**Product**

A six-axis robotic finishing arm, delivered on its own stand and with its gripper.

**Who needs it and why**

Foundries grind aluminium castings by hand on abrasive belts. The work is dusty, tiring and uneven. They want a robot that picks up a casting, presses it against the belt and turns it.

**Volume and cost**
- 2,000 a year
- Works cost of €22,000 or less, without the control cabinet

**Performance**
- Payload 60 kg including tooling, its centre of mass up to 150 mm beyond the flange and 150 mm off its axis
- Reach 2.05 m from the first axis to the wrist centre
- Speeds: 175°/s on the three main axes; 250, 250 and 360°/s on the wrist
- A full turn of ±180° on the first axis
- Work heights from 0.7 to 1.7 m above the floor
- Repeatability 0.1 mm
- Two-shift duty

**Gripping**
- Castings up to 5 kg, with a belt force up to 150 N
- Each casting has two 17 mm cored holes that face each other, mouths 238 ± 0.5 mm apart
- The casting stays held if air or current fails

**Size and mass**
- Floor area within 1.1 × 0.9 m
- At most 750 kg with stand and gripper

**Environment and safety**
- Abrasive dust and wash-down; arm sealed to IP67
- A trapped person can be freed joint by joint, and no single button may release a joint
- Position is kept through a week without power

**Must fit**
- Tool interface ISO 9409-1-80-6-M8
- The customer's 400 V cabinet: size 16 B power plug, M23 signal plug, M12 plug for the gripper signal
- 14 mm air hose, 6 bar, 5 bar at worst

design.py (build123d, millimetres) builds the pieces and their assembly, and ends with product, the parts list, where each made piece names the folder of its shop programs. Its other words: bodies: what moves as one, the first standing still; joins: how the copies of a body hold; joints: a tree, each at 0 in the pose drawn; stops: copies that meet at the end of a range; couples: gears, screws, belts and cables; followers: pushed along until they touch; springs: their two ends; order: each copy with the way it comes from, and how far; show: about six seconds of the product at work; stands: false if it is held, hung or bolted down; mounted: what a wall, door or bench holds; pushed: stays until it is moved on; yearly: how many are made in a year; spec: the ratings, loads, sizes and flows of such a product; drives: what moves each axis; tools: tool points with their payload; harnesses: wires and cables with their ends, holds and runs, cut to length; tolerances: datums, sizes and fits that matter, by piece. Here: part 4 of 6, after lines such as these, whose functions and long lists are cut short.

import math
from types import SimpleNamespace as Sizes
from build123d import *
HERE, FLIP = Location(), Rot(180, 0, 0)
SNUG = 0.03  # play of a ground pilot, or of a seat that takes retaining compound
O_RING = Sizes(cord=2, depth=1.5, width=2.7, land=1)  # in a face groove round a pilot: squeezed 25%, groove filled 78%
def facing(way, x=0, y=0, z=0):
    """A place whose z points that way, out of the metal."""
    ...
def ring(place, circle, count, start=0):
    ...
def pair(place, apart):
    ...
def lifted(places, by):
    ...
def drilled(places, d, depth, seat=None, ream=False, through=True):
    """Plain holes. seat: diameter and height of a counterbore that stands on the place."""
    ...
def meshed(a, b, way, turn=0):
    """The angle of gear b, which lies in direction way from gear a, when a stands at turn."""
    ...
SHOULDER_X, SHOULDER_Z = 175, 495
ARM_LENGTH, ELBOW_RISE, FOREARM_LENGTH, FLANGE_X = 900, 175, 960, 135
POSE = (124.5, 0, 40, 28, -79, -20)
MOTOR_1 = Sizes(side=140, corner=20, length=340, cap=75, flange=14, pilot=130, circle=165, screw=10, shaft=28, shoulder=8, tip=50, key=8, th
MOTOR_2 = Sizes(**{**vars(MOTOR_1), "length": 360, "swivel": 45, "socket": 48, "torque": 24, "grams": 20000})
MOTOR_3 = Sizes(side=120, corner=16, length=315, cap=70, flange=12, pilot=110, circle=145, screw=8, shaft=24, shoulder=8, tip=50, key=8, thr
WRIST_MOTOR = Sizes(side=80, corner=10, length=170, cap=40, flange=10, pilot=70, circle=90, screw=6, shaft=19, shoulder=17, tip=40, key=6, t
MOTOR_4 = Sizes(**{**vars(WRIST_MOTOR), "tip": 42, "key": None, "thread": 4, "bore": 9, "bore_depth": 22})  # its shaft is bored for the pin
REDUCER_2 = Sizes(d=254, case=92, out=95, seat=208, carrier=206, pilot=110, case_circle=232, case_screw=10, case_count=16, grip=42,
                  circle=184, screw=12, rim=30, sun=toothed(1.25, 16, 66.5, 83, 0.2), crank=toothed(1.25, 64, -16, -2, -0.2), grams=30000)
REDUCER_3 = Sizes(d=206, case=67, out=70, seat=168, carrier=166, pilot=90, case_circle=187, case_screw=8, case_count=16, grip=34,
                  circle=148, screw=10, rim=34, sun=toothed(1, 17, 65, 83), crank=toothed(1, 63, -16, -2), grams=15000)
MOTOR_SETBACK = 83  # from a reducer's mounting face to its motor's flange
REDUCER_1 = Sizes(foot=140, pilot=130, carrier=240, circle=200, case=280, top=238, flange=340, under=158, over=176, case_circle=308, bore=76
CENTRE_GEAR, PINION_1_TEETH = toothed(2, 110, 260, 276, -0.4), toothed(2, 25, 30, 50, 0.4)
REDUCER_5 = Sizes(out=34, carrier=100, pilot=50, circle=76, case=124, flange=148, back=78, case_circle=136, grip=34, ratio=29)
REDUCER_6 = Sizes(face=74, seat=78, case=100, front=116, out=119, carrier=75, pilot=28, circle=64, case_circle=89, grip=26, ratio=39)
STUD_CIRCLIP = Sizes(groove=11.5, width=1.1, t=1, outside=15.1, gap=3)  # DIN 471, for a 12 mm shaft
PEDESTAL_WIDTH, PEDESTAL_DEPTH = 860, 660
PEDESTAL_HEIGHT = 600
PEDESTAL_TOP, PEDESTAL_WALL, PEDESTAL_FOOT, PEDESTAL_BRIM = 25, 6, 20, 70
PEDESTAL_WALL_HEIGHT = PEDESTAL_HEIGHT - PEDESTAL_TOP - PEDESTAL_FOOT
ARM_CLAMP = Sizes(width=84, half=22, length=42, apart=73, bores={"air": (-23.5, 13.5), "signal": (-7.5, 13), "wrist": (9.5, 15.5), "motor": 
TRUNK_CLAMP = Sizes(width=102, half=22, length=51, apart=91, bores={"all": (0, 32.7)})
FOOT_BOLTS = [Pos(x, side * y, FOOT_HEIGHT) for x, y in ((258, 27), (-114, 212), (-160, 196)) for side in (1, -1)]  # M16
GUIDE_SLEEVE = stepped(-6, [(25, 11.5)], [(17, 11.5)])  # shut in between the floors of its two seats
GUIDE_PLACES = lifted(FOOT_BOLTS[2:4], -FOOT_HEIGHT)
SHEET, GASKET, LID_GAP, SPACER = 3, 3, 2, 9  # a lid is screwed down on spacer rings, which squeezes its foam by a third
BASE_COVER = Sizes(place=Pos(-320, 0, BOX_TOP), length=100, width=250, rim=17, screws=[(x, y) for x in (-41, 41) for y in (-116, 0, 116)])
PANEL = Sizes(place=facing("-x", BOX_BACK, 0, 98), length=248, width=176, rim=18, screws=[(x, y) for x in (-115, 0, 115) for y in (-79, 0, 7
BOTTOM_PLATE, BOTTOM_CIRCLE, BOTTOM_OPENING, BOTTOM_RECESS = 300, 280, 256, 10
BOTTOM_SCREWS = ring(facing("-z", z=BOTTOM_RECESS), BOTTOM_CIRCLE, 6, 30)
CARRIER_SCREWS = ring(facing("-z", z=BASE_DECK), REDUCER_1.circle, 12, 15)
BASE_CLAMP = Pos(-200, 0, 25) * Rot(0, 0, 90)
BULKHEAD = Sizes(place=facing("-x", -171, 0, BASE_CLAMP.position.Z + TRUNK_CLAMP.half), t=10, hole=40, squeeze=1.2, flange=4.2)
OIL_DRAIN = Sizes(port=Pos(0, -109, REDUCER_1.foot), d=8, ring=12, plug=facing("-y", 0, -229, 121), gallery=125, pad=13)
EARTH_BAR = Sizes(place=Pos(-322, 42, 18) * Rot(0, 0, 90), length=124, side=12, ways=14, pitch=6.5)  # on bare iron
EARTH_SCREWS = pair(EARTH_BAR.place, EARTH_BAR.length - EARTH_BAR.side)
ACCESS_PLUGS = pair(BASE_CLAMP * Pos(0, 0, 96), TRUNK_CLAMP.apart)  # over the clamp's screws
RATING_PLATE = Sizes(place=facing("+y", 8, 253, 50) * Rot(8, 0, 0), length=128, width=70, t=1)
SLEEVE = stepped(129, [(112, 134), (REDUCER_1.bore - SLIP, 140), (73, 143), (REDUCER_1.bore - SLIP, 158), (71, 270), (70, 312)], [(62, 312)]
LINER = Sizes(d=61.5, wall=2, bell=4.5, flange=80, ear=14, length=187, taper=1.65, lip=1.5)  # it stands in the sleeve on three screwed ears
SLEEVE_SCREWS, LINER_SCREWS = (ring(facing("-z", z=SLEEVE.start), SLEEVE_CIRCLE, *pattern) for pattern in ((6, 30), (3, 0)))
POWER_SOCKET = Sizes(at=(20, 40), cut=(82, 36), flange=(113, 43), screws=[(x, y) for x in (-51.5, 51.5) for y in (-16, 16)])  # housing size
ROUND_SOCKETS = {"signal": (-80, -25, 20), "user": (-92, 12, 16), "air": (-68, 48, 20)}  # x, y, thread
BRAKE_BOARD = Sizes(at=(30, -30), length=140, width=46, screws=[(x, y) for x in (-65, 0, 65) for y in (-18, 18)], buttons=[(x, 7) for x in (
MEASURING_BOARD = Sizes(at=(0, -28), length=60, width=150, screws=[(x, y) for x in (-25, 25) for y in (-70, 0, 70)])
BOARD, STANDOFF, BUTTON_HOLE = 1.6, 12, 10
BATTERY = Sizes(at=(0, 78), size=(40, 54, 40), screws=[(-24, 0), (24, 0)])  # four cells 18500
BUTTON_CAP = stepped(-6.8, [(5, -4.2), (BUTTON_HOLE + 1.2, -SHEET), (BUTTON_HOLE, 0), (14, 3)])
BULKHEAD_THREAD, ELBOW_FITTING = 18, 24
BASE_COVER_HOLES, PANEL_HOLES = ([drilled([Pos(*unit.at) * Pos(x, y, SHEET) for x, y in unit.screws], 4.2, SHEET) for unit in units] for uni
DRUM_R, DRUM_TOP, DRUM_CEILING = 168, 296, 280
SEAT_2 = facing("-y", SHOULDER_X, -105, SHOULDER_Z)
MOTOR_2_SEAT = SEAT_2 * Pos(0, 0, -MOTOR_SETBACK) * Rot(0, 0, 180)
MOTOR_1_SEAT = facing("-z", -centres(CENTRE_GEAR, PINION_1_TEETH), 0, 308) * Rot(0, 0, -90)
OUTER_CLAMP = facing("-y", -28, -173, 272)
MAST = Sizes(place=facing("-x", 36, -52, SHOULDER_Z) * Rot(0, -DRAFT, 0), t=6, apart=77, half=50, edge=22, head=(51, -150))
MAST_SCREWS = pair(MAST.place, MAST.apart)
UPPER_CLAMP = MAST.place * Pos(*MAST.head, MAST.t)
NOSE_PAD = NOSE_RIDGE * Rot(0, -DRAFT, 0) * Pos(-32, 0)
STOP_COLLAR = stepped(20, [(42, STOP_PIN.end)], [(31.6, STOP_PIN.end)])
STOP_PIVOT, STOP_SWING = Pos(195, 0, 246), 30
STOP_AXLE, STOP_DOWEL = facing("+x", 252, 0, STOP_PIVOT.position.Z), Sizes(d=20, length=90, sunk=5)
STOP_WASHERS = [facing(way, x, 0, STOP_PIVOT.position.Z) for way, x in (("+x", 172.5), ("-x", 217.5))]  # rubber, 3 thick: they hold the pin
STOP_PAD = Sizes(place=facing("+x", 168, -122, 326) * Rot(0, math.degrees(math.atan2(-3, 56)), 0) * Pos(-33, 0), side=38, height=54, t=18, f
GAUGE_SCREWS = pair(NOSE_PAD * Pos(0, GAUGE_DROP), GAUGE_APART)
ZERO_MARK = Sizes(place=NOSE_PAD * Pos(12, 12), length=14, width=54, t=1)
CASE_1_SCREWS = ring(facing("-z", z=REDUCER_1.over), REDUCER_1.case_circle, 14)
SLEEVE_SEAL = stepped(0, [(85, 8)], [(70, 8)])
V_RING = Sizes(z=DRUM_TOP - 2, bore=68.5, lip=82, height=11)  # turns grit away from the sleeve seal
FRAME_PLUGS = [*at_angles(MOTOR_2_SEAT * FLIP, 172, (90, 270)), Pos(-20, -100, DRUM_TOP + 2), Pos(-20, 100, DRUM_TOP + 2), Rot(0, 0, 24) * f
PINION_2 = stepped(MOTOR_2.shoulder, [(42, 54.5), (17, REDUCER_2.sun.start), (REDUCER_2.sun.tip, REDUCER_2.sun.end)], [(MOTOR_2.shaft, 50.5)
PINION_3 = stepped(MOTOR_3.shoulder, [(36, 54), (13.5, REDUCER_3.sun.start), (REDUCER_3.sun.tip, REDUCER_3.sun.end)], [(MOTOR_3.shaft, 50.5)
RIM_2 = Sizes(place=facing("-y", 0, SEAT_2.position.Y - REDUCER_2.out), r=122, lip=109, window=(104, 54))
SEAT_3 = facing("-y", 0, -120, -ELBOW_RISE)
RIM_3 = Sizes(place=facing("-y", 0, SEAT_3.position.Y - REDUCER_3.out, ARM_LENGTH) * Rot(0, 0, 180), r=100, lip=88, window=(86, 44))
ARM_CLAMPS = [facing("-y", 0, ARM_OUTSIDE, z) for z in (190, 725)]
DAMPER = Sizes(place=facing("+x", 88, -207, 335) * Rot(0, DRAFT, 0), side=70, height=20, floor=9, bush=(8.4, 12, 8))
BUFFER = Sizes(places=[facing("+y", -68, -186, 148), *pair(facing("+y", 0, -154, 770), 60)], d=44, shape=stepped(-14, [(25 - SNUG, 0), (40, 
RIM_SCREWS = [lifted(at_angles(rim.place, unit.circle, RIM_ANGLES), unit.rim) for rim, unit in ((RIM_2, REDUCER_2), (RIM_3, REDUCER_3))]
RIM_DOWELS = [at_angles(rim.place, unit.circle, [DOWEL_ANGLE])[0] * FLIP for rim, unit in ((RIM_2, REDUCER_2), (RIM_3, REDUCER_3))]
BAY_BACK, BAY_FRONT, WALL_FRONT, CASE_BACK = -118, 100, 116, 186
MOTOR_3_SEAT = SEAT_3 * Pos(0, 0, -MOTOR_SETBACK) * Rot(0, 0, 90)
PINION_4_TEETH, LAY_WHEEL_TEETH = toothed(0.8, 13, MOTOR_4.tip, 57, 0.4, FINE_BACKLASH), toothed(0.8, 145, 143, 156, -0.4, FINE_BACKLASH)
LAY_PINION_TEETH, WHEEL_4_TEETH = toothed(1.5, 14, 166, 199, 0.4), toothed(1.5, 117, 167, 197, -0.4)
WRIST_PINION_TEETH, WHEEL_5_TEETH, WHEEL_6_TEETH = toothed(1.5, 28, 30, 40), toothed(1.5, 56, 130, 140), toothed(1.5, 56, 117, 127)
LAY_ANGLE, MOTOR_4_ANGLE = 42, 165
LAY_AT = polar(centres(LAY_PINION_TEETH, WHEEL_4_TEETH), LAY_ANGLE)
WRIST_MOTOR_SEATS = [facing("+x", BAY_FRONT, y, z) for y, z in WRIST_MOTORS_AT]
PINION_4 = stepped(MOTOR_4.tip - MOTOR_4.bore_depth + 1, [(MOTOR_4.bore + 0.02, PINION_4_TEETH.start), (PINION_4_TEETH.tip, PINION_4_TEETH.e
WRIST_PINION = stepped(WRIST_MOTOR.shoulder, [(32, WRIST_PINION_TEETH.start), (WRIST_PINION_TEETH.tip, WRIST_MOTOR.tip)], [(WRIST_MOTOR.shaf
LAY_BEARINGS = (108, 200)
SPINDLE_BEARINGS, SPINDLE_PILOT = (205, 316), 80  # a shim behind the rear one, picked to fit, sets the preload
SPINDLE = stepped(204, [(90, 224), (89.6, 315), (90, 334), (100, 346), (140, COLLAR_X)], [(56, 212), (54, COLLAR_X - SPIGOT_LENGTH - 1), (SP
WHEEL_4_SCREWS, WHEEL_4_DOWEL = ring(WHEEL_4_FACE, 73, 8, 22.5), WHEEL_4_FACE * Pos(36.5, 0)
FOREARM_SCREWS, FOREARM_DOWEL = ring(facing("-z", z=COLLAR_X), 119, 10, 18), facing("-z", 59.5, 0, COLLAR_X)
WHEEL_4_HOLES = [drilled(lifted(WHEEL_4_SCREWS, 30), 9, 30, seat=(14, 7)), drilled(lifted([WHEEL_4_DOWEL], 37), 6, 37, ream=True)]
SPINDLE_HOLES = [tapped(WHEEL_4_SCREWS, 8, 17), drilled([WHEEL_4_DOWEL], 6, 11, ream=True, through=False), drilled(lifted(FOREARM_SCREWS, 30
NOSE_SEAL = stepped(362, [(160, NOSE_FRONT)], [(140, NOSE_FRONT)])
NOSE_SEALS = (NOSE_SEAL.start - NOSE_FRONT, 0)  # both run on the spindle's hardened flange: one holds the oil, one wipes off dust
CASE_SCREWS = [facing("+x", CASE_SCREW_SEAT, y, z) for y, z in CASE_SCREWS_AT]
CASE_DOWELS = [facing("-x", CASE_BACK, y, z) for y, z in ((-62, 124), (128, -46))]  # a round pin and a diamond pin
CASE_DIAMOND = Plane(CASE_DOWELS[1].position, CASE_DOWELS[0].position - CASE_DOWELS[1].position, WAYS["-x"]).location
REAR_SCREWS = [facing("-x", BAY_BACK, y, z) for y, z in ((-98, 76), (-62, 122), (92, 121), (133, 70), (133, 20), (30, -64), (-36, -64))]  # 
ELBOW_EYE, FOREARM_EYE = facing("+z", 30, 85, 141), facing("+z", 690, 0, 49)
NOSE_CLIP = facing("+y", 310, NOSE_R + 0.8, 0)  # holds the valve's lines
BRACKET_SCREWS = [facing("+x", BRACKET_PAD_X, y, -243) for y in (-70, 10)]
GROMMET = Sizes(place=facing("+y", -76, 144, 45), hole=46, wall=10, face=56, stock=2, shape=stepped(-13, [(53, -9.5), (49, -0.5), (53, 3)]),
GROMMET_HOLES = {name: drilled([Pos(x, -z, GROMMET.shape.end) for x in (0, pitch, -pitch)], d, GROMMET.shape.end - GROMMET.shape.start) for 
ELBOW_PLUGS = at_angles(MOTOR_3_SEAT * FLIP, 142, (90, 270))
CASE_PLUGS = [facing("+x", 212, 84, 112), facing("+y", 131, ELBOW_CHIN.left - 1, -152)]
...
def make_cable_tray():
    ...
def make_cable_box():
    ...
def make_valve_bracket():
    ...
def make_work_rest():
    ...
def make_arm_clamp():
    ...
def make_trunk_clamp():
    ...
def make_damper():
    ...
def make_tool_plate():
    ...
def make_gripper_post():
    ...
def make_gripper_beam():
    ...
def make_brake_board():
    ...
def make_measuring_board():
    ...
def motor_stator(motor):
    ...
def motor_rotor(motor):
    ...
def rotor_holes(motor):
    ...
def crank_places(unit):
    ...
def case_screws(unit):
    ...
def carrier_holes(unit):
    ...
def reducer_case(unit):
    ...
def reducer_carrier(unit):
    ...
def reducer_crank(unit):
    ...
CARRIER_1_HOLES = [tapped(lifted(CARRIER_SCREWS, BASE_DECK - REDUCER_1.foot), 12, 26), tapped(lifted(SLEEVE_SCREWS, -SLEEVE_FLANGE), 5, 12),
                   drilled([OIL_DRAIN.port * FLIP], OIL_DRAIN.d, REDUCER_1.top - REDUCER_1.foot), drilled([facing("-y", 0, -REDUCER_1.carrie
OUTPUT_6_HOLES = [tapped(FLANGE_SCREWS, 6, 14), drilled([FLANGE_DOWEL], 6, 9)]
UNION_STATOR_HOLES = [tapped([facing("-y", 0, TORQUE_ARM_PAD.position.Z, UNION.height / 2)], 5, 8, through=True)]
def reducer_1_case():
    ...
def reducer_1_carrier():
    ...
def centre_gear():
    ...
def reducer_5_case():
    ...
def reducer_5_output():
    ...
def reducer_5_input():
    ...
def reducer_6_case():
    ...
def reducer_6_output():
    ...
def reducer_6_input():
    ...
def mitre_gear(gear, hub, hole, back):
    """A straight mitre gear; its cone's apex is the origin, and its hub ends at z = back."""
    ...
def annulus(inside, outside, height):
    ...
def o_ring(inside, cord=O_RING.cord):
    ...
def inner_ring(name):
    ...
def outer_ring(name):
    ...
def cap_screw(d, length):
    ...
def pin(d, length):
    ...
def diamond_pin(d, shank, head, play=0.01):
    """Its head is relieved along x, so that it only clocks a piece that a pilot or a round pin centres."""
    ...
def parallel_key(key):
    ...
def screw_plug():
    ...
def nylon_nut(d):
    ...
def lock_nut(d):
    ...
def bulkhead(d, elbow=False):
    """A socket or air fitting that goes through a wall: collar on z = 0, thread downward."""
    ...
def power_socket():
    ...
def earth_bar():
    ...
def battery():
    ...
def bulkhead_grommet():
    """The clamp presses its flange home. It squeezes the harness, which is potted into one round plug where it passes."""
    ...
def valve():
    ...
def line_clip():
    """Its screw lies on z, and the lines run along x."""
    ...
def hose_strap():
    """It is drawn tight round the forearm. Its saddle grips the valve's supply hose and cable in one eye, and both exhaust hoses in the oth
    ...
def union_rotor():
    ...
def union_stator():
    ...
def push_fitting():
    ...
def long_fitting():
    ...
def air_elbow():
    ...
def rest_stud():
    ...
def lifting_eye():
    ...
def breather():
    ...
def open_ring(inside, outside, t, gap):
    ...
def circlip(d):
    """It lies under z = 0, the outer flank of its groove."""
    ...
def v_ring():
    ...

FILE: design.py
def rod_seal():
    (outside, back), front = GLAND.inner[0], GLAND.start
    r, lip = CYLINDER.rod / 2, CYLINDER.rod / 2 - ROD_SEAL.squeeze
    with BuildPart() as seal:
        spin([(lip, front), (lip + ROD_SEAL.lip, front), (r / 2 + outside / 4, front + ROD_SEAL.groove), (outside / 2 - ROD_SEAL.lip, front), (outside / 2, front), (outside / 2, back),
              (r, back), (r, front + ROD_SEAL.groove), (lip, front + ROD_SEAL.lip)])
    return seal.part


def stop_pad():
    with BuildPart() as block:
        extrude(oblong(STOP_PAD.side, STOP_PAD.height, 9), STOP_PAD.t)
        fillet(block.faces().sort_by(Axis.Z)[-1].edges(), 4)
        cut_holes([drilled([Pos(0, 0, STOP_PAD.floor)], 6.6, STOP_PAD.floor, seat=(12, STOP_PAD.t))])
    return block.part


# ---------------------------------------------------------------- the links as they stand
BASE = Pos(0, 0, PEDESTAL_HEIGHT) * Rot(0, 0, 180)
FRAME = BASE * Rot(0, 0, POSE[0])
ARM = FRAME * Pos(SHOULDER_X, 0, SHOULDER_Z) * Rot(0, POSE[1], 0)
ELBOW = ARM * Pos(0, 0, ARM_LENGTH) * Rot(0, POSE[2], 0) * Pos(0, 0, ELBOW_RISE)
FOREARM = ELBOW * Rot(POSE[3], 0, 0)
WRIST = FOREARM * Pos(FOREARM_LENGTH, 0)
TILT = WRIST * Rot(0, POSE[4], 0)
AXIS_4, SHAFTS, AXIS_6 = (link * facing("+x") for link in (ELBOW, FOREARM, TILT))
OUTPUT = AXIS_6 * Rot(0, 0, POSE[5])
TOOL = OUTPUT * Pos(0, 0, FLANGE_X)


def on(link, places):
    return [link * place for place in places]


REAR_COVER_AT = ELBOW * Pos(-LID_GAP, 0)
COVER_AT, PANEL_AT = (BASE * lid.place * Pos(0, 0, LID_GAP) for lid in (BASE_COVER, PANEL))
BOARD_Z = SHEET - STANDOFF
MEASURING_BOARD_AT = COVER_AT * Pos(*MEASURING_BOARD.at, BOARD_Z) * FLIP
BRAKE_BOARD_AT = PANEL_AT * Pos(*BRAKE_BOARD.at, BOARD_Z - BOARD)
BATTERY_AT = COVER_AT * Pos(*BATTERY.at) * FLIP
POWER_SOCKET_AT = PANEL_AT * Pos(*POWER_SOCKET.at, SHEET)
SOCKETS_AT = {name: PANEL_AT * Pos(x, y, SHEET) for name, (x, y, _) in ROUND_SOCKETS.items()}
BOX_FITTINGS_AT = {name: ELBOW * Pos(x, y, BOX_CLAMP.position.Z) for name, (x, y, _) in BOX_FITTINGS.items()}
TRUNK_CLAMPS_AT = [BASE * BASE_CLAMP, FRAME * UPPER_CLAMP]
ARM_CLAMPS_AT = [FRAME * OUTER_CLAMP, *on(ARM, ARM_CLAMPS), ELBOW * BOX_CLAMP]
CARRIER_2_AT, CARRIER_3_AT = (ARM * rim.place * Pos(0, 0, -unit.out) for rim, unit in ((RIM_2, REDUCER_2), (RIM_3, REDUCER_3)))
MOTORS = [MOTOR_1, MOTOR_2, MOTOR_3, MOTOR_4, WRIST_MOTOR, WRIST_MOTOR]
STATORS_AT = [FRAME * MOTOR_1_SEAT, FRAME * MOTOR_2_SEAT, ELBOW * MOTOR_3_SEAT * Rot(0, 0, -90), *on(ELBOW, WRIST_MOTOR_SEATS)]
LAY_TURN = meshed(WHEEL_4_TEETH, LAY_PINION_TEETH, LAY_ANGLE, POSE[3])
LAYSHAFT_AT = AXIS_4 * Pos(*LAY_AT) * Rot(0, 0, LAY_TURN)
ROTORS_AT = [STATORS_AT[0] * Rot(0, 0, meshed(CENTRE_GEAR, PINION_1_TEETH, -90, -90)), *lifted([CARRIER_2_AT, CARRIER_3_AT], -MOTOR_SETBACK),
             STATORS_AT[3] * Rot(0, 0, meshed(LAY_WHEEL_TEETH, PINION_4_TEETH, MOTOR_4_ANGLE, LAY_TURN)),
             STATORS_AT[4] * Rot(0, 0, meshed(WHEEL_5_TEETH, WRIST_PINION_TEETH, 0, POSE[3])), STATORS_AT[5] * Rot(0, 0, meshed(WHEEL_6_TEETH, WRIST_PINION_TEETH, 180, POSE[3]))]
CROSS_TURNS = [180 / LARGE_MITRE.count, 180 / SMALL_MITRE.count]
IDLER_TURN = meshed(SIDE_GEAR_TEETH, SIDE_GEAR_TEETH, 0, CROSS_TURNS[1])
IDLER_AT = WRIST * IDLER_PLACE * Rot(0, 0, IDLER_TURN)

WHEEL_TURNS = [meshed(CHEEK_PINION_TEETH, CHEEK_WHEEL_TEETH, 0, CROSS_TURNS[0]), meshed(SIDE_GEAR_TEETH, SIDE_GEAR_TEETH, 0, IDLER_TURN)]
CROSS_SHAFTS_AT = [WRIST * place * Rot(0, 0, angle) for place, angle in zip(CARTRIDGE_PLACES, [*CROSS_TURNS, WHEEL_TURNS[1]])]
INPUT_5_AT = WRIST * facing("-y") * Rot(0, 0, WHEEL_TURNS[0])
INPUT_6_AT = AXIS_6 * Rot(0, 0, 180 / SMALL_MITRE.count - WHEEL_TURNS[1] + POSE[4])
APEX_AT = FOREARM * facing("-x", APEX)
STOP_PIN_AT = FRAME * STOP_PIVOT * Rot(-STOP_SWING, 0, 0)
LINE_CLIPS_AT = [ELBOW * NOSE_CLIP * Rot(0, 0, 180), FOREARM * FOREARM_CLIP_PAD * Rot(0, 0, 180), ELBOW * BOX_CLIP]
LIFTING_EYES_AT = [ELBOW * ELBOW_EYE, FOREARM * FOREARM_EYE]
AIR_ELBOW_AT = BOX_FITTINGS_AT["air"] * Pos(0, 0, -BULKHEAD_THREAD) * FLIP * Rot(0, 0, -90)
UNION_AT = AXIS_6 * Pos(0, 0, FLANGE_X)
LONG_FITTINGS_AT = [TOOL * Pos(*at, UNION.height) for at in UNION.ports]
CYLINDERS_AT, PISTONS_AT = on(TOOL, CYLINDER_PLACES), on(TOOL, PISTON_PLACES)
JAW_PINION_AT = TOOL * JAW_PINION_PLACE * Rot(0, 0, 90)
BUTTONS_AT = [PANEL_AT * Pos(*BRAKE_BOARD.at) * Pos(x, y, SHEET) for x, y in BRAKE_BOARD.buttons]
BEARINGS_AT = {"71918": lifted([AXIS_4], SPINDLE_BEARINGS[0]) + lifted([AXIS_4], SPINDLE_BEARINGS[1]),
               "6001": lifted([LAYSHAFT_AT], LAY_BEARINGS[0]), "4203": lifted([LAYSHAFT_AT], LAY_BEARINGS[1]),
               "6005": [SHAFTS * Pos(0, 0, z) for z in HOLLOW_BEARINGS], "6801": [SHAFTS * Pos(0, 0, z) for z in INNER_BEARINGS],
               "6002": [place * Pos(0, 0, z) for place in CROSS_SHAFTS_AT for z in CARTRIDGE_BEARINGS],
               "6201": lifted([IDLER_AT], IDLER_BEARING.start),
               "6811": [TILT * facing("+y", y=TILT_BEARING)]}
PLUGS_AT = on(FRAME, FRAME_PLUGS) + on(ELBOW, ELBOW_PLUGS + CASE_PLUGS)
WRIST_PLUGS_AT = [WRIST * facing(side) * COVER_PLUG for side in CHEEKS]
KEYS_AT = [place * facing("+x", CROSS_KEY.floor, 0, *CROSS_KEY.at) for place in [*CROSS_SHAFTS_AT, INPUT_5_AT]]
LAY_KEY_AT = LAYSHAFT_AT * facing("+x", LAY_KEY.floor, 0, *LAY_KEY.at)
HOLLOW_KEYS_AT = [SHAFTS * facing("+x", HOLLOW_KEY.floor, 0, z) for z in HOLLOW_KEY.at]
CROSS_PINS_AT = [*(place * facing("+x", -10, 0, MITRE_PIN) for place in [*CROSS_SHAFTS_AT, INPUT_6_AT, APEX_AT]), SHAFTS * facing("+x", -10, 0, WHEEL_6_PIN)]
# Each of these diamond pins clocks a piece that a pilot centres, and its reliefs face toward and away from the axis
DOWELS_AT = [SHAFTS * WHEEL_4_DOWEL, SHAFTS * FOREARM_DOWEL, WRIST * WRIST_DOWEL * Rot(0, 0, 90), OUTPUT * FLANGE_DOWEL]
STANDOFFS_AT = [lid * place * FLIP for lid, holes in ((COVER_AT, BASE_COVER_HOLES[0]), (PANEL_AT, PANEL_HOLES[0]), (COVER_AT, BASE_COVER_HOLES[1])) for place in holes.places]
SPACERS_AT = [BASE * lid.place * Pos(x, y) for lid in (BASE_COVER, PANEL) for x, y in lid.screws] + on(ELBOW, REAR_SCREWS)
SOCKET_SCREWS_AT = [POWER_SOCKET_AT * Pos(x, y) for x, y in POWER_SOCKET.screws]
# The pilot that each O-ring goes round, and the faces with its groove
O_RINGS = {
    "Reducer 1 O-ring": (REDUCER_1.case, lifted([FRAME], REDUCER_1.over)),
    "Reducer 2 O-ring": (REDUCER_2.seat, [FRAME * SEAT_2 * FLIP]),
    "Reducer 3 O-ring": (REDUCER_3.seat, [ELBOW * SEAT_3 * FLIP]),
    "Main motor O-ring": (MOTOR_1.pilot, STATORS_AT[:2]),
    "Motor 3 O-ring": (MOTOR_3.pilot, STATORS_AT[2:3]),
    "Wrist motor O-ring": (WRIST_MOTOR.pilot, STATORS_AT[3:]),
}


def motor_screws(k):
    return ring(STATORS_AT[k] * FLIP * Pos(0, 0, MOTORS[k].flange), MOTORS[k].circle, 4, 45)


# ISO 4762 socket cap screws: thread, length, and the faces that their heads bear on
# Foot bolts are class 8.8 at 200 N m. Screws that bear on or go into aluminium are 8.8 too (M10: 25 kN, M5: 6 kN), all others 12.9
# All are set in thread locker, which also seals those whose holes open into oil
WASHERS_AT = on(ELBOW, CASE_SCREWS) + on(WRIST, lifted(WRIST_SCREWS, WRIST_FLANGE.t))
SCREWS = {
    "Foot bolt": (16, 65, on(BASE, lifted(FOOT_BOLTS, 3))),
    "Carrier screw": (12, 50, on(BASE, CARRIER_SCREWS)),
    "Sleeve screw": (5, 12, on(BASE, SLEEVE_SCREWS)),
    "Liner screw": (4, 6, on(BASE, lifted(LINER_SCREWS, LINER.wall))),
    "Bottom screw": (6, 12, on(BASE, lifted(BOTTOM_SCREWS, SHEET))),
    "Lid screw": (6, 16, [at * Pos(x, y, SHEET) for at, lid in ((COVER_AT, BASE_COVER), (PANEL_AT, PANEL)) for x, y in lid.screws]),
    "Earth screw": (6, 20, on(BASE, lifted(EARTH_SCREWS, EARTH_BAR.side))),
    "Board screw": (3, 8, lifted(STANDOFFS_AT, STANDOFF + BOARD)),
    "Socket screw": (4, 12, lifted(SOCKET_SCREWS_AT, 4)),
    "Trunk clamp screw": (6, 55, [p for place in TRUNK_CLAMPS_AT for p in pair(place * Pos(0, 0, 2 * TRUNK_CLAMP.half), TRUNK_CLAMP.apart)]),
    "Arm clamp screw": (6, 55, [p for k, place in enumerate(ARM_CLAMPS_AT) for p in pair(place * Pos(0, 0, 2 * ARM_CLAMP.half + CABLE_GUARD.t * (k == 0)), ARM_CLAMP.apart)]),
    "Case 1 screw": (12, 40, on(FRAME, lifted(CASE_1_SCREWS, REDUCER_1.over - REDUCER_1.under))),
    "Case 2 screw": (10, 60, on(FRAME * SEAT_2, case_screws(REDUCER_2))),
    "Case 3 screw": (8, 50, on(ELBOW * SEAT_3, case_screws(REDUCER_3))),
    "Main motor screw": (10, 30, motor_screws(0) + motor_screws(1)),
    "Motor 3 screw": (8, 30, motor_screws(2)),
    "Wrist motor screw": (6, 25, motor_screws(3) + motor_screws(4) + motor_screws(5)),
    "Pinion 1 screw": (10, 20, lifted(ROTORS_AT[:1], MOTOR_1.tip + 3)),
    "Pinion 2 screw": (10, 50, lifted(ROTORS_AT[1:2], PINION_2.end)),
    "Pinion 3 screw": (8, 50, lifted(ROTORS_AT[2:3], PINION_3.end)),
    "Pinion 4 screw": (4, 45, lifted(ROTORS_AT[3:4], PINION_4.end)),
    "Wrist pinion screw": (6, 16, lifted(ROTORS_AT[4:], WRIST_MOTOR.tip + 2)),
    "Gauge screw": (6, 12, on(FRAME, lifted(GAUGE_SCREWS, GAUGE_BRACKET.t))),
    "Mast screw": (6, 14, on(FRAME, lifted(MAST_SCREWS, MAST.t))),
    "Shoulder screw": (12, 50, on(ARM, RIM_SCREWS[0])),
    "Elbow screw": (10, 50, on(ARM, RIM_SCREWS[1])),
    "Damper screw": (8, 25, [ARM * DAMPER.place * Pos(0, 0, DAMPER.bush[2] + 1.6)]),
    "Buffer screw": (12, 50, on(ARM, lifted(BUFFER.places, BUFFER.shape.inner[0][1]))),
    "Stop pad screw": (6, 16, lifted([FRAME * STOP_PAD.place], STOP_PAD.floor)),
    "Gear case screw": (10, 40, lifted(WASHERS_AT[:len(CASE_SCREWS)], 2)),
    "Rear cover screw": (6, 25, on(REAR_COVER_AT, REAR_COVER_HOLES[0].places)),
    "Cable box screw": (6, 16, on(ELBOW, lifted(BRACKET_SCREWS, CABLE_TRAY.t + CABLE_BOX.t))),
    "Wheel 4 screw": (8, 45, on(SHAFTS, WHEEL_4_HOLES[0].places)),
    "Spindle screw": (8, 45, on(SHAFTS, SPINDLE_HOLES[2].places)),
    "Wrist screw": (10, 40, lifted(WASHERS_AT[len(CASE_SCREWS):], 2)),
    "Case 5 screw": (5, 18, on(WRIST, lifted(CASE_5_SCREWS, REDUCER_5.back - POCKET_FLOOR))),
    "Cartridge screw": (4, 16, [WRIST * place * p for place in CARTRIDGE_PLACES for p in CARTRIDGE_HOLES[0].places]),
    "Wrist cover screw": (5, 18, [WRIST * facing(side) * p for side, holes in WRIST_COVER_HOLES.items() for p in holes[0].places]),
    "Valve bracket screw": (6, 16, on(FOREARM, VALVE_BRACKET.holes[0].places)),
    "Valve screw": (4, 30, on(FOREARM, lifted(VALVE_BRACKET.holes[1].places, VALVE.size[2]))),
    "Clip screw": (6, 10, lifted(LINE_CLIPS_AT, LINE_CLIP.t)),
    "Tilt screw": (8, 45, on(TILT, lifted(TILT_SCREWS, REDUCER_5.grip))),
    "Case 6 screw": (5, 35, on(TILT, lifted(CASE_6_SCREWS, REDUCER_6.grip + SET_SHIM))),
    "Torque arm screw": (5, 10, lifted([*on(TILT, TORQUE_ARM_SCREWS), *on(UNION_AT, UNION_STATOR_HOLES[0].places)], TORQUE_ARM.t)),
    "Flange screw": (6, 20, on(OUTPUT, FLANGE_HOLES[2].places)),
    "Tool screw": (8, 60, on(TOOL, TOOL_SCREWS)),
    "Post screw": (6, 30, on(TOOL, TOOL_PLATE_HOLES[3].places)),
    "Beam screw": (6, 50, on(TOOL, BEAM_HOLES[0].places)),
    "Rest screw": (5, 10, on(TOOL, lifted(REST_SCREWS[1:], WORK_REST.t))),
    "Tip screw": (6, 20, [place * GRIP_TIP_HOLES[0].places[0] for place in CYLINDERS_AT]),
}


def screws(name):
    d, length, places = SCREWS[name]
    return each(places, cap_screw(d, length))


def o_rings(name):
    pilot, faces = O_RINGS[name]
    return each(lifted(faces, O_RING.cord / 2 - O_RING.depth), o_ring(pilot + 2 * O_RING.land))


def in_groove(places, shape, step):
    return lifted(places, (shape.outer[step - 1][1] + shape.outer[step][1]) / 2)


def each(places, piece):
    return [place * piece for place in places]


def both_halves(places, clamp):
    return [place * half for place in places for half in (HERE, Pos(0, 0, 2 * clamp.half) * FLIP)]


if __name__ == "__main__":
    wall_z = PEDESTAL_FOOT + PEDESTAL_WALL_HEIGHT / 2
    assembly = Compound(children=[
        Location() * make_pedestal_foot(),  # Pedestal foot-1
        *each([Rot(0, 0, a) * facing("+y", 0, PEDESTAL_DEPTH / 2 - PEDESTAL_WALL, wall_z) for a in (0, 180)], make_pedestal_front()),  # Pedestal front
        *each([Rot(0, 0, a) * facing("+x", PEDESTAL_WIDTH / 2 - PEDESTAL_WALL, 0, wall_z) for a in (0, 180)], make_pedestal_side()),  # Pedestal side
        BASE * Pos(0, 0, -PEDESTAL_TOP) * make_pedestal_top(),  # Pedestal top-1
        *each(on(BASE, GUIDE_PLACES), turned(GUIDE_SLEEVE)),  # Guide sleeve
        *each(on(BASE, FOOT_BOLTS), annulus(17, 30, 3)),  # Foot washer
        BASE * make_base(),  # Base-1
        BASE * RATING_PLATE.place * make_rating_plate(),  # Rating plate-1
        BASE * facing("-z", z=BOTTOM_RECESS) * make_bottom_plate(),  # Bottom plate-1
        BASE * BASE_COVER.place * make_cover_gasket(),  # Cover gasket-1
        COVER_AT * make_base_cover(),  # Base cover-1
        BASE * PANEL.place * make_panel_gasket(),  # Panel gasket-1
        PANEL_AT * make_connector_panel(),  # Connector panel-1
        *each(SPACERS_AT, annulus(6.4, SPACER, LID_GAP)),  # Spacer ring
        *each(STANDOFFS_AT, annulus(3, 4.2, STANDOFF)),  # Standoff
        MEASURING_BOARD_AT * make_measuring_board(),  # Measuring board-1
        BRAKE_BOARD_AT * make_brake_board(),  # Brake board-1
        *each(BUTTONS_AT, turned(BUTTON_CAP)),  # Button cap
        BUTTONS_AT[0] * Pos(-BRAKE_BOARD.buttons[0][0], 0) * make_button_guard(),  # Button guard-1
        BASE * EARTH_BAR.place * earth_bar(),  # Earth bar-1
        BATTERY_AT * battery(),  # Battery-1
        POWER_SOCKET_AT * power_socket(),  # Power socket-1
        SOCKETS_AT["signal"] * bulkhead(20),  # Signal socket-1
        SOCKETS_AT["user"] * bulkhead(16),  # User socket-1
        SOCKETS_AT["air"] * bulkhead(20),  # Air inlet-1
        BOX_FITTINGS_AT["user"] * bulkhead(16, elbow=True),  # User outlet-1
        BOX_FITTINGS_AT["air"] * bulkhead(20, elbow=True),  # Air outlet-1
        *each(lifted([SOCKETS_AT["signal"], SOCKETS_AT["air"], BOX_FITTINGS_AT["air"]], -SHEET - 4), lock_nut(20)),  # Large lock nut
        *each(lifted([SOCKETS_AT["user"], BOX_FITTINGS_AT["user"]], -SHEET - 4), lock_nut(16)),  # Small lock nut
        *each([p * FLIP for p in lifted(SOCKET_SCREWS_AT, -SHEET)], nylon_nut(4)),  # Socket nut
        *each(pair(ARM_CLAMPS_AT[3] * Pos(0, 0, -CABLE_BOX.t) * FLIP, ARM_CLAMP.apart), nylon_nut(6)),  # Clamp nut
        BASE * BULKHEAD.place * bulkhead_grommet(),  # Bulkhead grommet-1
        *each(both_halves(TRUNK_CLAMPS_AT, TRUNK_CLAMP), make_trunk_clamp()),  # Trunk clamp
        *each(both_halves(ARM_CLAMPS_AT, ARM_CLAMP), make_arm_clamp()),  # Arm clamp
        *each(on(BASE, ACCESS_PLUGS), screw_plug()),  # Access plug
        BASE * OIL_DRAIN.plug * screw_plug(),  # Drain plug-1
        BASE * OIL_DRAIN.port * Pos(0, 0, O_RING.cord / 2 - O_RING.depth) * o_ring(OIL_DRAIN.ring),  # Drain O-ring-1
        BASE * make_cable_sleeve(),  # Cable sleeve-1
        BASE * Pos(0, 0, SLEEVE.start - LINER.wall) * make_sleeve_liner(),  # Sleeve liner-1
        BASE * reducer_1_carrier(),  # Reducer 1 carrier-1
        FRAME * reducer_1_case(),  # Reducer 1 case-1
        FRAME * centre_gear(),  # Reducer 1 centre gear-1
        FRAME * make_frame(),  # Frame-1
        FRAME * Pos(0, 0, DRUM_CEILING) * turned(SLEEVE_SEAL),  # Sleeve seal-1
        FRAME * Pos(0, 0, V_RING.z) * v_ring(),  # V-ring-1
        STOP_PIN_AT * make_stop_pin(),  # Stop pin-1
        STOP_PIN_AT * turned(STOP_COLLAR),  # Stop collar-1
        *each(on(FRAME, STOP_WASHERS), annulus(STOP_DOWEL.d - 0.4, 34, 3)),  # Stop washer
        FRAME * STOP_AXLE * Pos(0, 0, -STOP_DOWEL.sunk - STOP_DOWEL.length) * pin(STOP_DOWEL.d, STOP_DOWEL.length),  # Stop dowel-1
        FRAME * STOP_PAD.place * stop_pad(),  # Stop pad-1
        FRAME * MAST.place * make_cable_mast(),  # Cable mast-1
        FRAME * NOSE_PAD * Rot(0, -90, 0) * make_gauge_bracket(),  # Gauge bracket-1
        FRAME * ZERO_MARK.place * make_zero_mark(),  # Zero mark-1
        ARM_CLAMPS_AT[0] * Rot(90, 0, 0) * make_cable_guard(),  # Cable guard-1
        *each(PLUGS_AT, screw_plug()),  # Oil plug
        *each(WRIST_PLUGS_AT, screw_plug()),  # Wrist plug
        STATORS_AT[0] * motor_stator(MOTOR_1),  # Motor 1 stator-1
        ROTORS_AT[0] * motor_rotor(MOTOR_1),  # Motor 1 rotor-1
        ROTORS_AT[0] * make_pinion_1(),  # Pinion 1-1
        ROTORS_AT[0] * Pos(0, 0, MOTOR_1.tip) * annulus(11, 34, 3),  # Pinion 1 washer-1
        STATORS_AT[1] * motor_stator(MOTOR_2),  # Motor 2 stator-1
        ROTORS_AT[1] * motor_rotor(MOTOR_2),  # Motor 2 rotor-1
        ROTORS_AT[1] * make_pinion_2(),  # Pinion 2-1
        FRAME * SEAT_2 * reducer_case(REDUCER_2),  # Reducer 2 case-1
        CARRIER_2_AT * reducer_carrier(REDUCER_2),  # Reducer 2 carrier-1
        *each(on(CARRIER_2_AT, crank_places(REDUCER_2)), reducer_crank(REDUCER_2)),  # Reducer 2 crank
        ARM * make_lower_arm(),  # Lower arm-1
        *each(on(ARM, RIM_DOWELS), diamond_pin(10, 13, 11)),  # Arm dowel
        ARM * DAMPER.place * make_damper(),  # Damper-1
        ARM * DAMPER.place * annulus(*DAMPER.bush),  # Damper bush-1
        ARM * DAMPER.place * Pos(0, 0, DAMPER.bush[2]) * annulus(8.4, 16, 1.6),  # Damper washer-1
        *each(on(ARM, BUFFER.places), turned(BUFFER.shape)),  # Buffer
        CARRIER_3_AT * reducer_carrier(REDUCER_3),  # Reducer 3 carrier-1
        *each(on(CARRIER_3_AT, crank_places(REDUCER_3)), reducer_crank(REDUCER_3)),  # Reducer 3 crank
        ELBOW * SEAT_3 * reducer_case(REDUCER_3),  # Reducer 3 case-1
        STATORS_AT[2] * motor_stator(MOTOR_3),  # Motor 3 stator-1
        ROTORS_AT[2] * motor_rotor(MOTOR_3),  # Motor 3 rotor-1
        ROTORS_AT[2] * make_pinion_3(),  # Pinion 3-1
        ELBOW * make_elbow_housing(),  # Elbow housing-1
        ELBOW * facing("+x", BAY_BACK - GASKET) * make_rear_gasket(),  # Rear gasket-1
        REAR_COVER_AT * make_rear_cover(),  # Rear cover-1

        ELBOW * GROMMET.place * turned(GROMMET.shape, holes=GROMMET_HOLES.values()),  # Grommet-1
        ELBOW * Rot(90, 0, 0) * make_cable_tray(),  # Cable tray-1
        ELBOW * Rot(90, 0, 0) * make_cable_box(),  # Cable box-1
        ELBOW * BOX_EYE.place * turned(BOX_EYE.shape),  # Box grommet-1
        AIR_ELBOW_AT * air_elbow(),  # Air elbow-1
        ELBOW * make_gear_case(),  # Gear case-1
        ELBOW * CASE_DOWELS[0] * Pos(0, 0, -12) * pin(8, 24),  # Case dowel-1
        ELBOW * CASE_DIAMOND * diamond_pin(8, 13, 11),  # Case diamond pin-1
        *each([AXIS_4 * Pos(0, 0, z) for z in NOSE_SEALS], turned(NOSE_SEAL)),  # Nose seal
        STATORS_AT[3] * motor_stator(MOTOR_4),  # Motor 4 stator-1
        ROTORS_AT[3] * motor_rotor(MOTOR_4),  # Motor 4 rotor-1
        *each(STATORS_AT[4:], motor_stator(WRIST_MOTOR)),  # Wrist motor stator
        *each(ROTORS_AT[4:], motor_rotor(WRIST_MOTOR)),  # Wrist motor rotor
        ROTORS_AT[3] * make_pinion_4(),  # Pinion 4-1
        *each([ROTORS_AT[4], ROTORS_AT[5] * Pos(0, 0, WRIST_PINION.start + WRIST_PINION.end) * FLIP], make_wrist_pinion()),  # Wrist pinion
        *each(lifted(ROTORS_AT[4:], WRIST_MOTOR.tip), annulus(6.6, 22, 2)),  # Wrist pinion washer
        LAYSHAFT_AT * make_layshaft(),  # Layshaft-1
        LAYSHAFT_AT * make_lay_wheel(),  # Lay wheel-1
        LAY_KEY_AT * parallel_key(LAY_KEY),  # Layshaft key-1
        LAYSHAFT_AT * Pos(0, 0, LAY_PINION_TEETH.end) * annulus(17, 24, 1),  # Layshaft shim-1
        *each(WASHERS_AT, annulus(10.5, 20, 2)),  # Washer
        *each(BEARINGS_AT["6001"], inner_ring("6001")),  # Layshaft bearing inner
        *each(BEARINGS_AT["6001"], outer_ring("6001")),  # Layshaft bearing outer
        *each(BEARINGS_AT["4203"], inner_ring("4203")),  # Pinion bearing inner
        *each(BEARINGS_AT["4203"], outer_ring("4203")),  # Pinion bearing outer
        SHAFTS * make_wheel_4(),  # Wheel 4-1
        SHAFTS * make_wheel_5(),  # Wheel 5-1
        SHAFTS * make_wheel_6(),  # Wheel 6-1
        SHAFTS * make_spindle(),  # Spindle-1
        *each(BEARINGS_AT["71918"], inner_ring("71918")),  # Spindle bearing inner
        *each(BEARINGS_AT["71918"], outer_ring("71918")),  # Spindle bearing outer
        SHAFTS * Pos(0, 0, SPINDLE.start) * annulus(90, 100, SPINDLE_BEARINGS[0] - SPINDLE.start),  # Preload shim-1
        FOREARM * make_forearm(),  # Forearm-1
        SHAFTS * make_hollow_shaft(),  # Hollow shaft-1
        *each(BEARINGS_AT["6005"], inner_ring("6005")),  # Hollow shaft bearing inner
        *each(BEARINGS_AT["6005"], outer_ring("6005")),  # Hollow shaft bearing outer
        *each([SHAFTS * Pos(0, 0, z) for z in HOLLOW_SEALS], turned(HOLLOW_SEAL)),  # Hollow shaft seal
        FOREARM * FOREARM_CLIP * circlip(47),  # Bearing circlip-1
        *each([APEX_AT * Pos(0, 0, HOLLOW_MITRE_BACK), SHAFTS * Pos(0, 0, HOLLOW_COLLAR)], annulus(25, 32, SET_SHIM)),  # Mitre shim
        SHAFTS * Pos(0, 0, INNER_BEARINGS[1] - SET_SHIM) * annulus(18, 20.9, SET_SHIM),  # Inner shaft shim-1
        SHAFTS * make_inner_shaft(),  # Inner shaft-1
        SHAFTS * make_rear_journal(),  # Rear journal-1
        SHAFTS * make_front_journal(),  # Front journal-1
        *each(BEARINGS_AT["6801"], inner_ring("6801")),  # Inner shaft bearing inner
        *each(BEARINGS_AT["6801"], outer_ring("6801")),  # Inner shaft bearing outer
        SHAFTS * turned(INNER_SEAL),  # Inner shaft seal-1
        *each(KEYS_AT, parallel_key(CROSS_KEY)),  # Key
        *each(HOLLOW_KEYS_AT, parallel_key(HOLLOW_KEY)),  # Hollow shaft key
        *each(CROSS_PINS_AT, pin(4, 20)),  # Cross pin
        *each(DOWELS_AT, diamond_pin(6, 8, 8, SNUG)),  # Dowel
        APEX_AT * mitre_gear(LARGE_MITRE, (38, 31.8), 25 + SNUG, HOLLOW_MITRE_BACK),  # Hollow mitre gear-1
        CROSS_SHAFTS_AT[0] * mitre_gear(LARGE_MITRE, (22, 19), 12, MITRE_BACK),  # Large mitre gear-1
        *each([*CROSS_SHAFTS_AT[1:], INPUT_6_AT, APEX_AT], mitre_gear(SMALL_MITRE, (21, 14.8), 12, MITRE_BACK)),  # Small mitre gear
        WRIST * make_wrist_body(),  # Wrist body-1
        WRIST * facing("-y") * make_right_wrist_cover(),  # Right wrist cover-1
        WRIST * facing("+y") * make_left_wrist_cover(),  # Left wrist cover-1
        *each(on(WRIST, CARTRIDGE_PLACES), make_cartridge()),  # Cartridge
        *each(on(WRIST, lifted(CARTRIDGE_PLACES, POCKET_FLOOR)), make_cartridge_shim()),  # Cartridge shim
        *each(CROSS_SHAFTS_AT, make_bearing_spacer()),  # Bearing spacer
        *each(CROSS_SHAFTS_AT, make_cross_shaft()),  # Cross shaft
        *each(BEARINGS_AT["6002"], inner_ring("6002")),  # Cross bearing inner
        *each(BEARINGS_AT["6002"], outer_ring("6002")),  # Cross bearing outer
        *each(lifted(CROSS_SHAFTS_AT, CARTRIDGE.end), annulus(15, 21, 1)),  # Shim
        CROSS_SHAFTS_AT[0] * make_cheek_pinion(),  # Cheek pinion-1
        INPUT_5_AT * make_cheek_wheel(),  # Cheek wheel-1
        *each(CROSS_SHAFTS_AT[1:], make_side_gear()),  # Side gear
        WRIST * IDLER_PLACE * make_idler_stud(),  # Idler stud-1
        *each(BEARINGS_AT["6201"], inner_ring("6201")),  # Idler bearing inner
        *each(BEARINGS_AT["6201"], outer_ring("6201")),  # Idler bearing outer
        IDLER_AT * make_idler(),  # Idler-1
        IDLER_AT * IDLER_GROOVE.place * circlip(32),  # Idler circlip-1
        WRIST * IDLER_PLACE * STUD_GROOVE.place * open_ring(STUD_CIRCLIP.groove, STUD_CIRCLIP.outside, STUD_CIRCLIP.t, STUD_CIRCLIP.gap),  # Stud circlip-1
        WRIST * facing("-y") * reducer_5_case(),  # Reducer 5 case-1
        TILT * facing("-y") * reducer_5_output(),  # Reducer 5 output-1
        INPUT_5_AT * reducer_5_input(),  # Reducer 5 input-1
        TILT * make_tilt_housing(),  # Tilt housing-1
        *each(BEARINGS_AT["6811"], inner_ring("6811")),  # Tilt bearing inner
        *each(BEARINGS_AT["6811"], outer_ring("6811")),  # Tilt bearing outer
        TILT * facing("+y") * turned(TILT_SEAL),  # Tilt seal-1
        AXIS_6 * Pos(0, 0, TILT_FACE) * make_reducer_6_shim(),  # Reducer 6 shim-1
        AXIS_6 * reducer_6_case(),  # Reducer 6 case-1
        OUTPUT * reducer_6_output(),  # Reducer 6 output-1
        INPUT_6_AT * reducer_6_input(),  # Reducer 6 input-1
        OUTPUT * make_tool_flange(),  # Tool flange-1
        FOREARM * make_valve_bracket(),  # Valve bracket-1
        FOREARM * VALVE.place * valve(),  # Valve-1
        TILT * TORQUE_ARM_PAD * make_torque_arm(),  # Torque arm-1
        UNION_AT * union_stator(),  # Union stator-1
        TOOL * union_rotor(),  # Union rotor-1
        TOOL * Pos(TOOL_CIRCLE / 2, 0, -10) * pin(8, 50),  # Tool dowel-1
        TOOL * make_tool_plate(),  # Tool plate-1
        TOOL * Rot(90, 0, 0) * make_work_rest(),  # Work rest-1
        TOOL * REST_PAD_PLACE * flat(oblong(*REST_PAD.size[:2], 3), REST_PAD.size[2]),  # Rest pad-1
        TOOL * REST_SCREWS[0] * Pos(0, 0, WORK_REST.t) * rest_stud(),  # Rest stud-1
        TOOL * make_gripper_post(),  # Gripper post-1
        TOOL * make_gripper_beam(),  # Gripper beam-1
        *each(LONG_FITTINGS_AT, long_fitting()),  # Long fitting
        *each(on(TOOL, BEAM_PORTS), push_fitting()),  # Push fitting
        *each(on(TOOL, BEAM_VENTS), breather()),  # Breather
        *each(lifted(CYLINDERS_AT, -CYLINDER.depth), make_grip_spring()),  # Grip spring
        *each(PISTONS_AT, make_piston()),  # Piston
        *each(lifted(PISTONS_AT, PISTON.outer[3][1]), open_ring(*WEAR_RING, 1.5)),  # Wear ring
        *each(PISTONS_AT, make_jaw_rack()),  # Jaw rack
        *each([place * RACK_PIN * Pos(0, 0, -7) for place in PISTONS_AT], pin(2, 10)),  # Rack pin
        JAW_PINION_AT * make_jaw_pinion(),  # Jaw pinion-1
        JAW_PINION_AT * make_pinion_cap(),  # Pinion cap-1
        *each(in_groove(CYLINDERS_AT, PISTON, 5) + in_groove(CYLINDERS_AT, GLAND, 1), o_ring(31, GRIP_CORD)),  # Cylinder O-ring
        *each(CYLINDERS_AT, make_gland()),  # Gland
        *each(CYLINDERS_AT, rod_seal()),  # Rod seal
        *each(CYLINDERS_AT, turned(ROD_WIPER)),  # Rod wiper
        *each([place * GLAND_CLIP for place in CYLINDERS_AT], circlip(CYLINDER.mouth)),  # Gland circlip
        *each(on(TOOL, CYLINDER_PLACES), make_grip_tip()),  # Grip tip
        *each(in_groove([BASE], SLEEVE, 2), o_ring(SLEEVE.outer[2][0])),  # Sleeve O-ring
        *o_rings("Reducer 1 O-ring"),  # Reducer 1 O-ring
        *o_rings("Reducer 2 O-ring"),  # Reducer 2 O-ring
        *o_rings("Reducer 3 O-ring"),  # Reducer 3 O-ring
        *o_rings("Main motor O-ring"),  # Main motor O-ring
        *o_rings("Motor 3 O-ring"),  # Motor 3 O-ring
        *o_rings("Wrist motor O-ring"),  # Wrist motor O-ring
        *screws("Foot bolt"),  # Foot bolt
        *screws("Carrier screw"),  # Carrier screw
        *screws("Sleeve screw"),  # Sleeve screw
        *screws("Liner screw"),  # Liner screw
        *screws("Bottom screw"),  # Bottom screw
        *screws("Lid screw"),  # Lid screw
        *screws("Earth screw"),  # Earth screw
        *screws("Board screw"),  # Board screw
        *screws("Socket screw"),  # Socket screw
        *screws("Trunk clamp screw"),  # Trunk clamp screw
        *screws("Arm clamp screw"),  # Arm clamp screw
        *screws("Case 1 screw"),  # Case 1 screw
        *screws("Case 2 screw"),  # Case 2 screw
        *screws("Case 3 screw"),  # Case 3 screw
        *screws("Main motor screw"),  # Main motor screw
        *screws("Motor 3 screw"),  # Motor 3 screw
        *screws("Wrist motor screw"),  # Wrist motor screw
        *screws("Pinion 1 screw"),  # Pinion 1 screw
        *screws("Pinion 2 screw"),  # Pinion 2 screw
        *screws("Pinion 3 screw"),  # Pinion 3 screw
        *screws("Pinion 4 screw"),  # Pinion 4 screw
        *screws("Wrist pinion screw"),  # Wrist pinion screw
        *screws("Gauge screw"),  # Gauge screw
        *screws("Mast screw"),  # Mast screw
        *screws("Shoulder screw"),  # Shoulder screw
        *screws("Elbow screw"),  # Elbow screw
        *screws("Damper screw"),  # Damper screw
        *screws("Buffer screw"),  # Buffer screw
        *screws("Stop pad screw"),  # Stop pad screw
        *screws("Gear case screw"),  # Gear case screw
        *screws("Rear cover screw"),  # Rear cover screw
        *screws("Cable box screw"),  # Cable box screw
        *screws("Wheel 4 screw"),  # Wheel 4 screw
        *screws("Spindle screw"),  # Spindle screw
        *screws("Wrist screw"),  # Wrist screw
        *screws("Case 5 screw"),  # Case 5 screw
        *screws("Cartridge screw"),  # Cartridge screw
        *screws("Wrist cover screw"),  # Wrist cover screw
        *screws("Valve bracket screw"),  # Valve bracket screw
        *screws("Valve screw"),  # Valve screw
        *each(LINE_CLIPS_AT, line_clip()),  # Line clip
        *screws("Clip screw"),  # Clip screw
        FOREARM * hose_strap(),  # Hose strap-1
        *each(LIFTING_EYES_AT, lifting_eye()),  # Lifting eye
        *screws("Tilt screw"),  # Tilt screw
        *screws("Case 6 screw"),  # Case 6 screw
        *screws("Torque arm screw"),  # Torque arm screw
        *screws("Flange screw"),  # Flange screw
        *screws("Tool screw"),  # Tool screw
        *screws("Post screw"),  # Post screw
        *screws("Beam screw"),  # Beam screw
        *screws("Rest screw"),  # Rest screw
        *screws("Tip screw"),  # Tip screw
    ])


# ---------------------------------------------------------------- the product
ORANGE, GREY, DARK = "#ee8a0c paint", "#6c707c paint", "#2e2c30 paint"
IRON, CAST_ALU, ALU, GEAR_STEEL, MILD = "ductile iron", "aluminium A356", "aluminium 6061-T6", "case-hardening steel 16MnCr5", "mild steel S235"
MADE = {
    (MILD, GREY): ["Pedestal foot", "Pedestal front", "Pedestal side", "Pedestal top"],
    (IRON, ORANGE): ["Base", "Frame", "Lower arm", "Tilt housing"],
    (CAST_ALU, ORANGE): ["Elbow housing", "Rear cover", "Gear case", "Forearm", "Wrist body", "Right wrist cover", "Left wrist cover"],
    ("aluminium 6063-T6", ORANGE): ["Arm clamp", "Trunk clamp"],
    (ALU, DARK): ["Tool plate", "Gripper post", "Gripper beam"],
    ("brass C360", "brass"): ["Gland", "Pinion cap"],
    ("spring steel", "steel"): ["Grip spring"],
    (MILD, ORANGE): ["Bottom plate", "Base cover", "Connector panel", "Button guard", "Cable guard", "Cable mast"],
    ("structural steel S355", ORANGE): ["Cable tray", "Cable box"],
    (MILD, DARK): ["Torque arm"],
    ("stainless steel 304", "stainless steel"): ["Gauge bracket", "Valve bracket", "Work rest", "Piston"],
    ("aluminium 5052-H32", "aluminium"): ["Rating plate"],
    ("aluminium 5052-H32", DARK): ["Zero mark"],
    (GEAR_STEEL, "steel"): ["Pinion 1", "Pinion 2", "Pinion 3", "Pinion 4", "Wrist pinion", "Layshaft", "Lay wheel", "Wheel 4", "Wheel 5", "Wheel 6", "Cheek pinion", "Cheek wheel", "Side gear", "Idler"],
    ("alloy steel 42CrMo4", "steel"): ["Spindle", "Hollow shaft", "Inner shaft", "Rear journal", "Front journal", "Cross shaft", "Jaw rack", "Jaw pinion"],
    ("steel C45", "steel"): ["Cartridge", "Idler stud", "Bearing spacer"],
    ("steel C45", "blackened steel"): ["Tool flange"],
    ("alloy steel 42CrMo4", "zinc steel"): ["Stop pin"],
    ("steel C45", "zinc steel"): ["Grip tip", "Cable sleeve"],
    ("rubber NBR", "black rubber"): ["Damper"],
    ("foam", "black rubber"): ["Cover gasket", "Panel gasket", "Rear gasket"],  # closed cells
    ("FR4", "green plastic"): ["Measuring board", "Brake board"],
    ("steel DC01", "steel"): ["Cartridge shim", "Reducer 6 shim"],
    ("acetal (POM)", "black plastic"): ["Sleeve liner"],
}
BEARING_NAMES = {"71918": "Spindle bearing", "4203": "Pinion bearing", "6001": "Layshaft bearing", "6005": "Hollow shaft bearing", "6801": "Inner shaft bearing", "6002": "Cross bearing", "6201": "Idler bearing", "6811": "Tilt bearing"}


def point(place, *xyz):
    return [round(v, 3) for v in (place * Pos(*xyz)).position]


def way(place, *xyz):
    """A direction of a place in the product's frame; its z if none is given."""
    return [round(v, 6) for v in ((place * Pos(*(xyz or (0, 0, 1)))).position - place.position).normalized()]


def copies(name, *numbers):
    """Copies by their numbers; without numbers all of a screw, or the only one."""
    return [f"{name}-{k}" for k in numbers or range(1, len(SCREWS[name][2]) + 1 if name in SCREWS else 2)]


def named(*names):
    return [copy for name in names for copy in ([name] if name.split("-")[-1].isdigit() or "@" in name else copies(name))]


def female(sets):
    return [{"male": False, "d": h.d, "pitch": h.pitch, "from": point(p, 0, 0), "to": point(p, 0, 0, -h.depth)} for h in sets if h.pitch for p in h.places]


def thread(d, pitch, start, end, male=True):
    return [{"male": male, "d": d, "pitch": pitch, "from": [0, 0, start], "to": [0, 0, end]}]


def bought(name, grams, finish="steel", material="steel", **more):
    return {"bought": name, "grams": round(grams, 1), "finish": finish, "material": material, **more}


# All motors are wound for 1.24 N m an amp. At 4700 rpm, the most that an axis asks, they need 352 V and the winding's drop
TORQUE_CONSTANT = 1.24


def motor_amps(motor):
    return round(motor.torque / TORQUE_CONSTANT, 1)


def motor_pieces(name, motor, power, extra=""):
    unit = f"AC servo motor 400 V {power} {motor.torque} N m {motor_amps(motor)} A, 3000 rpm rated and 5000 at most, with 24 V brake, resolver and shaft seal{extra}"
    return {f"{name} stator": bought(unit, 0.75 * motor.grams, ORANGE if motor.swivel else DARK, "aluminium"), f"{name} rotor": bought(unit, 0.25 * motor.grams, threads=female(rotor_holes(motor)))}


def reducer_pieces(name, unit, rating):
    text = f"cycloidal reducer {rating} with main bearings and lip seal"
    return {f"{name} case": bought(text, 0.35 * unit.grams, ORANGE), f"{name} carrier": bought(text, 0.56 * unit.grams, threads=female(carrier_holes(unit))), f"{name} crank": bought(text, 0.03 * unit.grams)}


UNIT_1 = "hollow cycloidal reducer 35:1, 1900 N m, with main bearings and lip seal"
UNIT_5 = "compact cycloidal reducer 29:1, 240 N m, with crossed roller bearing and lip seal"
UNIT_6 = "compact cycloidal reducer 39:1, 120 N m, with crossed roller bearing and lip seal"
UNION_NAME = "rotary air union, one way with two outlets, ISO 9409-1-80-6-M8"
PIECES = {
    **{name: {"folder": name.lower().replace(" ", "_"), "material": material, "finish": finish} for (material, finish), names in MADE.items() for name in names},
    **{name: {"bought": f"ISO4762 M{d}x{length}"} for name, (d, length, _) in SCREWS.items()},
    **{f"{name} {part}": {"bought": f"BEARING {size}"} for size, name in BEARING_NAMES.items() for part in ("inner", "outer")},
    **{f"Spindle bearing {part}": bought("angular contact ball bearing 71918, 90 x 125 x 18", 280) for part in ("inner", "outer")},
    **{f"Tilt bearing {part}": bought("sealed ball bearing 6811-2RS, 55 x 72 x 9", 42) for part in ("inner", "outer")},
    **{f"Pinion bearing {part}": bought("double row ball bearing 4203, 17 x 40 x 16", grams) for part, grams in (("inner", 26), ("outer", 64))},
    **{name: {"bought": f"ORING {pilot + 2 * O_RING.land}x{O_RING.cord}", "material": "rubber NBR"} for name, (pilot, _) in O_RINGS.items()},
    **motor_pieces("Motor 1", MOTOR_1, "4.4 kW"), **motor_pieces("Motor 2", MOTOR_2, "7.5 kW"),
    **motor_pieces("Motor 3", MOTOR_3, "3.5 kW"), **motor_pieces("Wrist motor", WRIST_MOTOR, "1 kW"),
    **motor_pieces("Motor 4", MOTOR_4, "1 kW", ", gear-motor shaft bored 9 H6, reinforced front bearing for 1300 N at 50 mm"),
    **reducer_pieces("Reducer 2", REDUCER_2, "161:1, 2350 N m at 15 rpm, 3250 at 5 rpm, 5900 peak,"), **reducer_pieces("Reducer 3", REDUCER_3, "149:1, 1150 N m at 15 rpm, 1600 at 5 rpm, 2900 peak,"),
    "Reducer 1 case": bought(UNIT_1, 16000, ORANGE), "Reducer 1 carrier": bought(UNIT_1, 26000, threads=female(CARRIER_1_HOLES)), "Reducer 1 centre gear": bought(UNIT_1, 4500),
    "Reducer 5 case": bought(UNIT_5, 1500, ORANGE), "Reducer 5 output": bought(UNIT_5, 2000), "Reducer 5 input": bought(UNIT_5, 200, threads=female(CROSS_SHAFT_HOLES)),
    "Reducer 6 case": bought(UNIT_6, 1100, ORANGE), "Reducer 6 output": bought(UNIT_6, 1100, threads=female(OUTPUT_6_HOLES)), "Reducer 6 input": bought(UNIT_6, 220),
    "Hollow mitre gear": bought("ground mitre gear m2 z24, bore 25 with keyway", 170), "Large mitre gear": bought("ground mitre gear m2 z24, bore 12", 100),
    "Small mitre gear": bought("ground mitre gear m1.5 z20, bore 12", 55),
    "Key": bought("parallel key DIN 6885 A 5x5x10", 2), "Hollow shaft key": bought("parallel key DIN 6885 A 4x4x10", 1), "Shim": bought("shim ring DIN 988 15x21x1", 1),
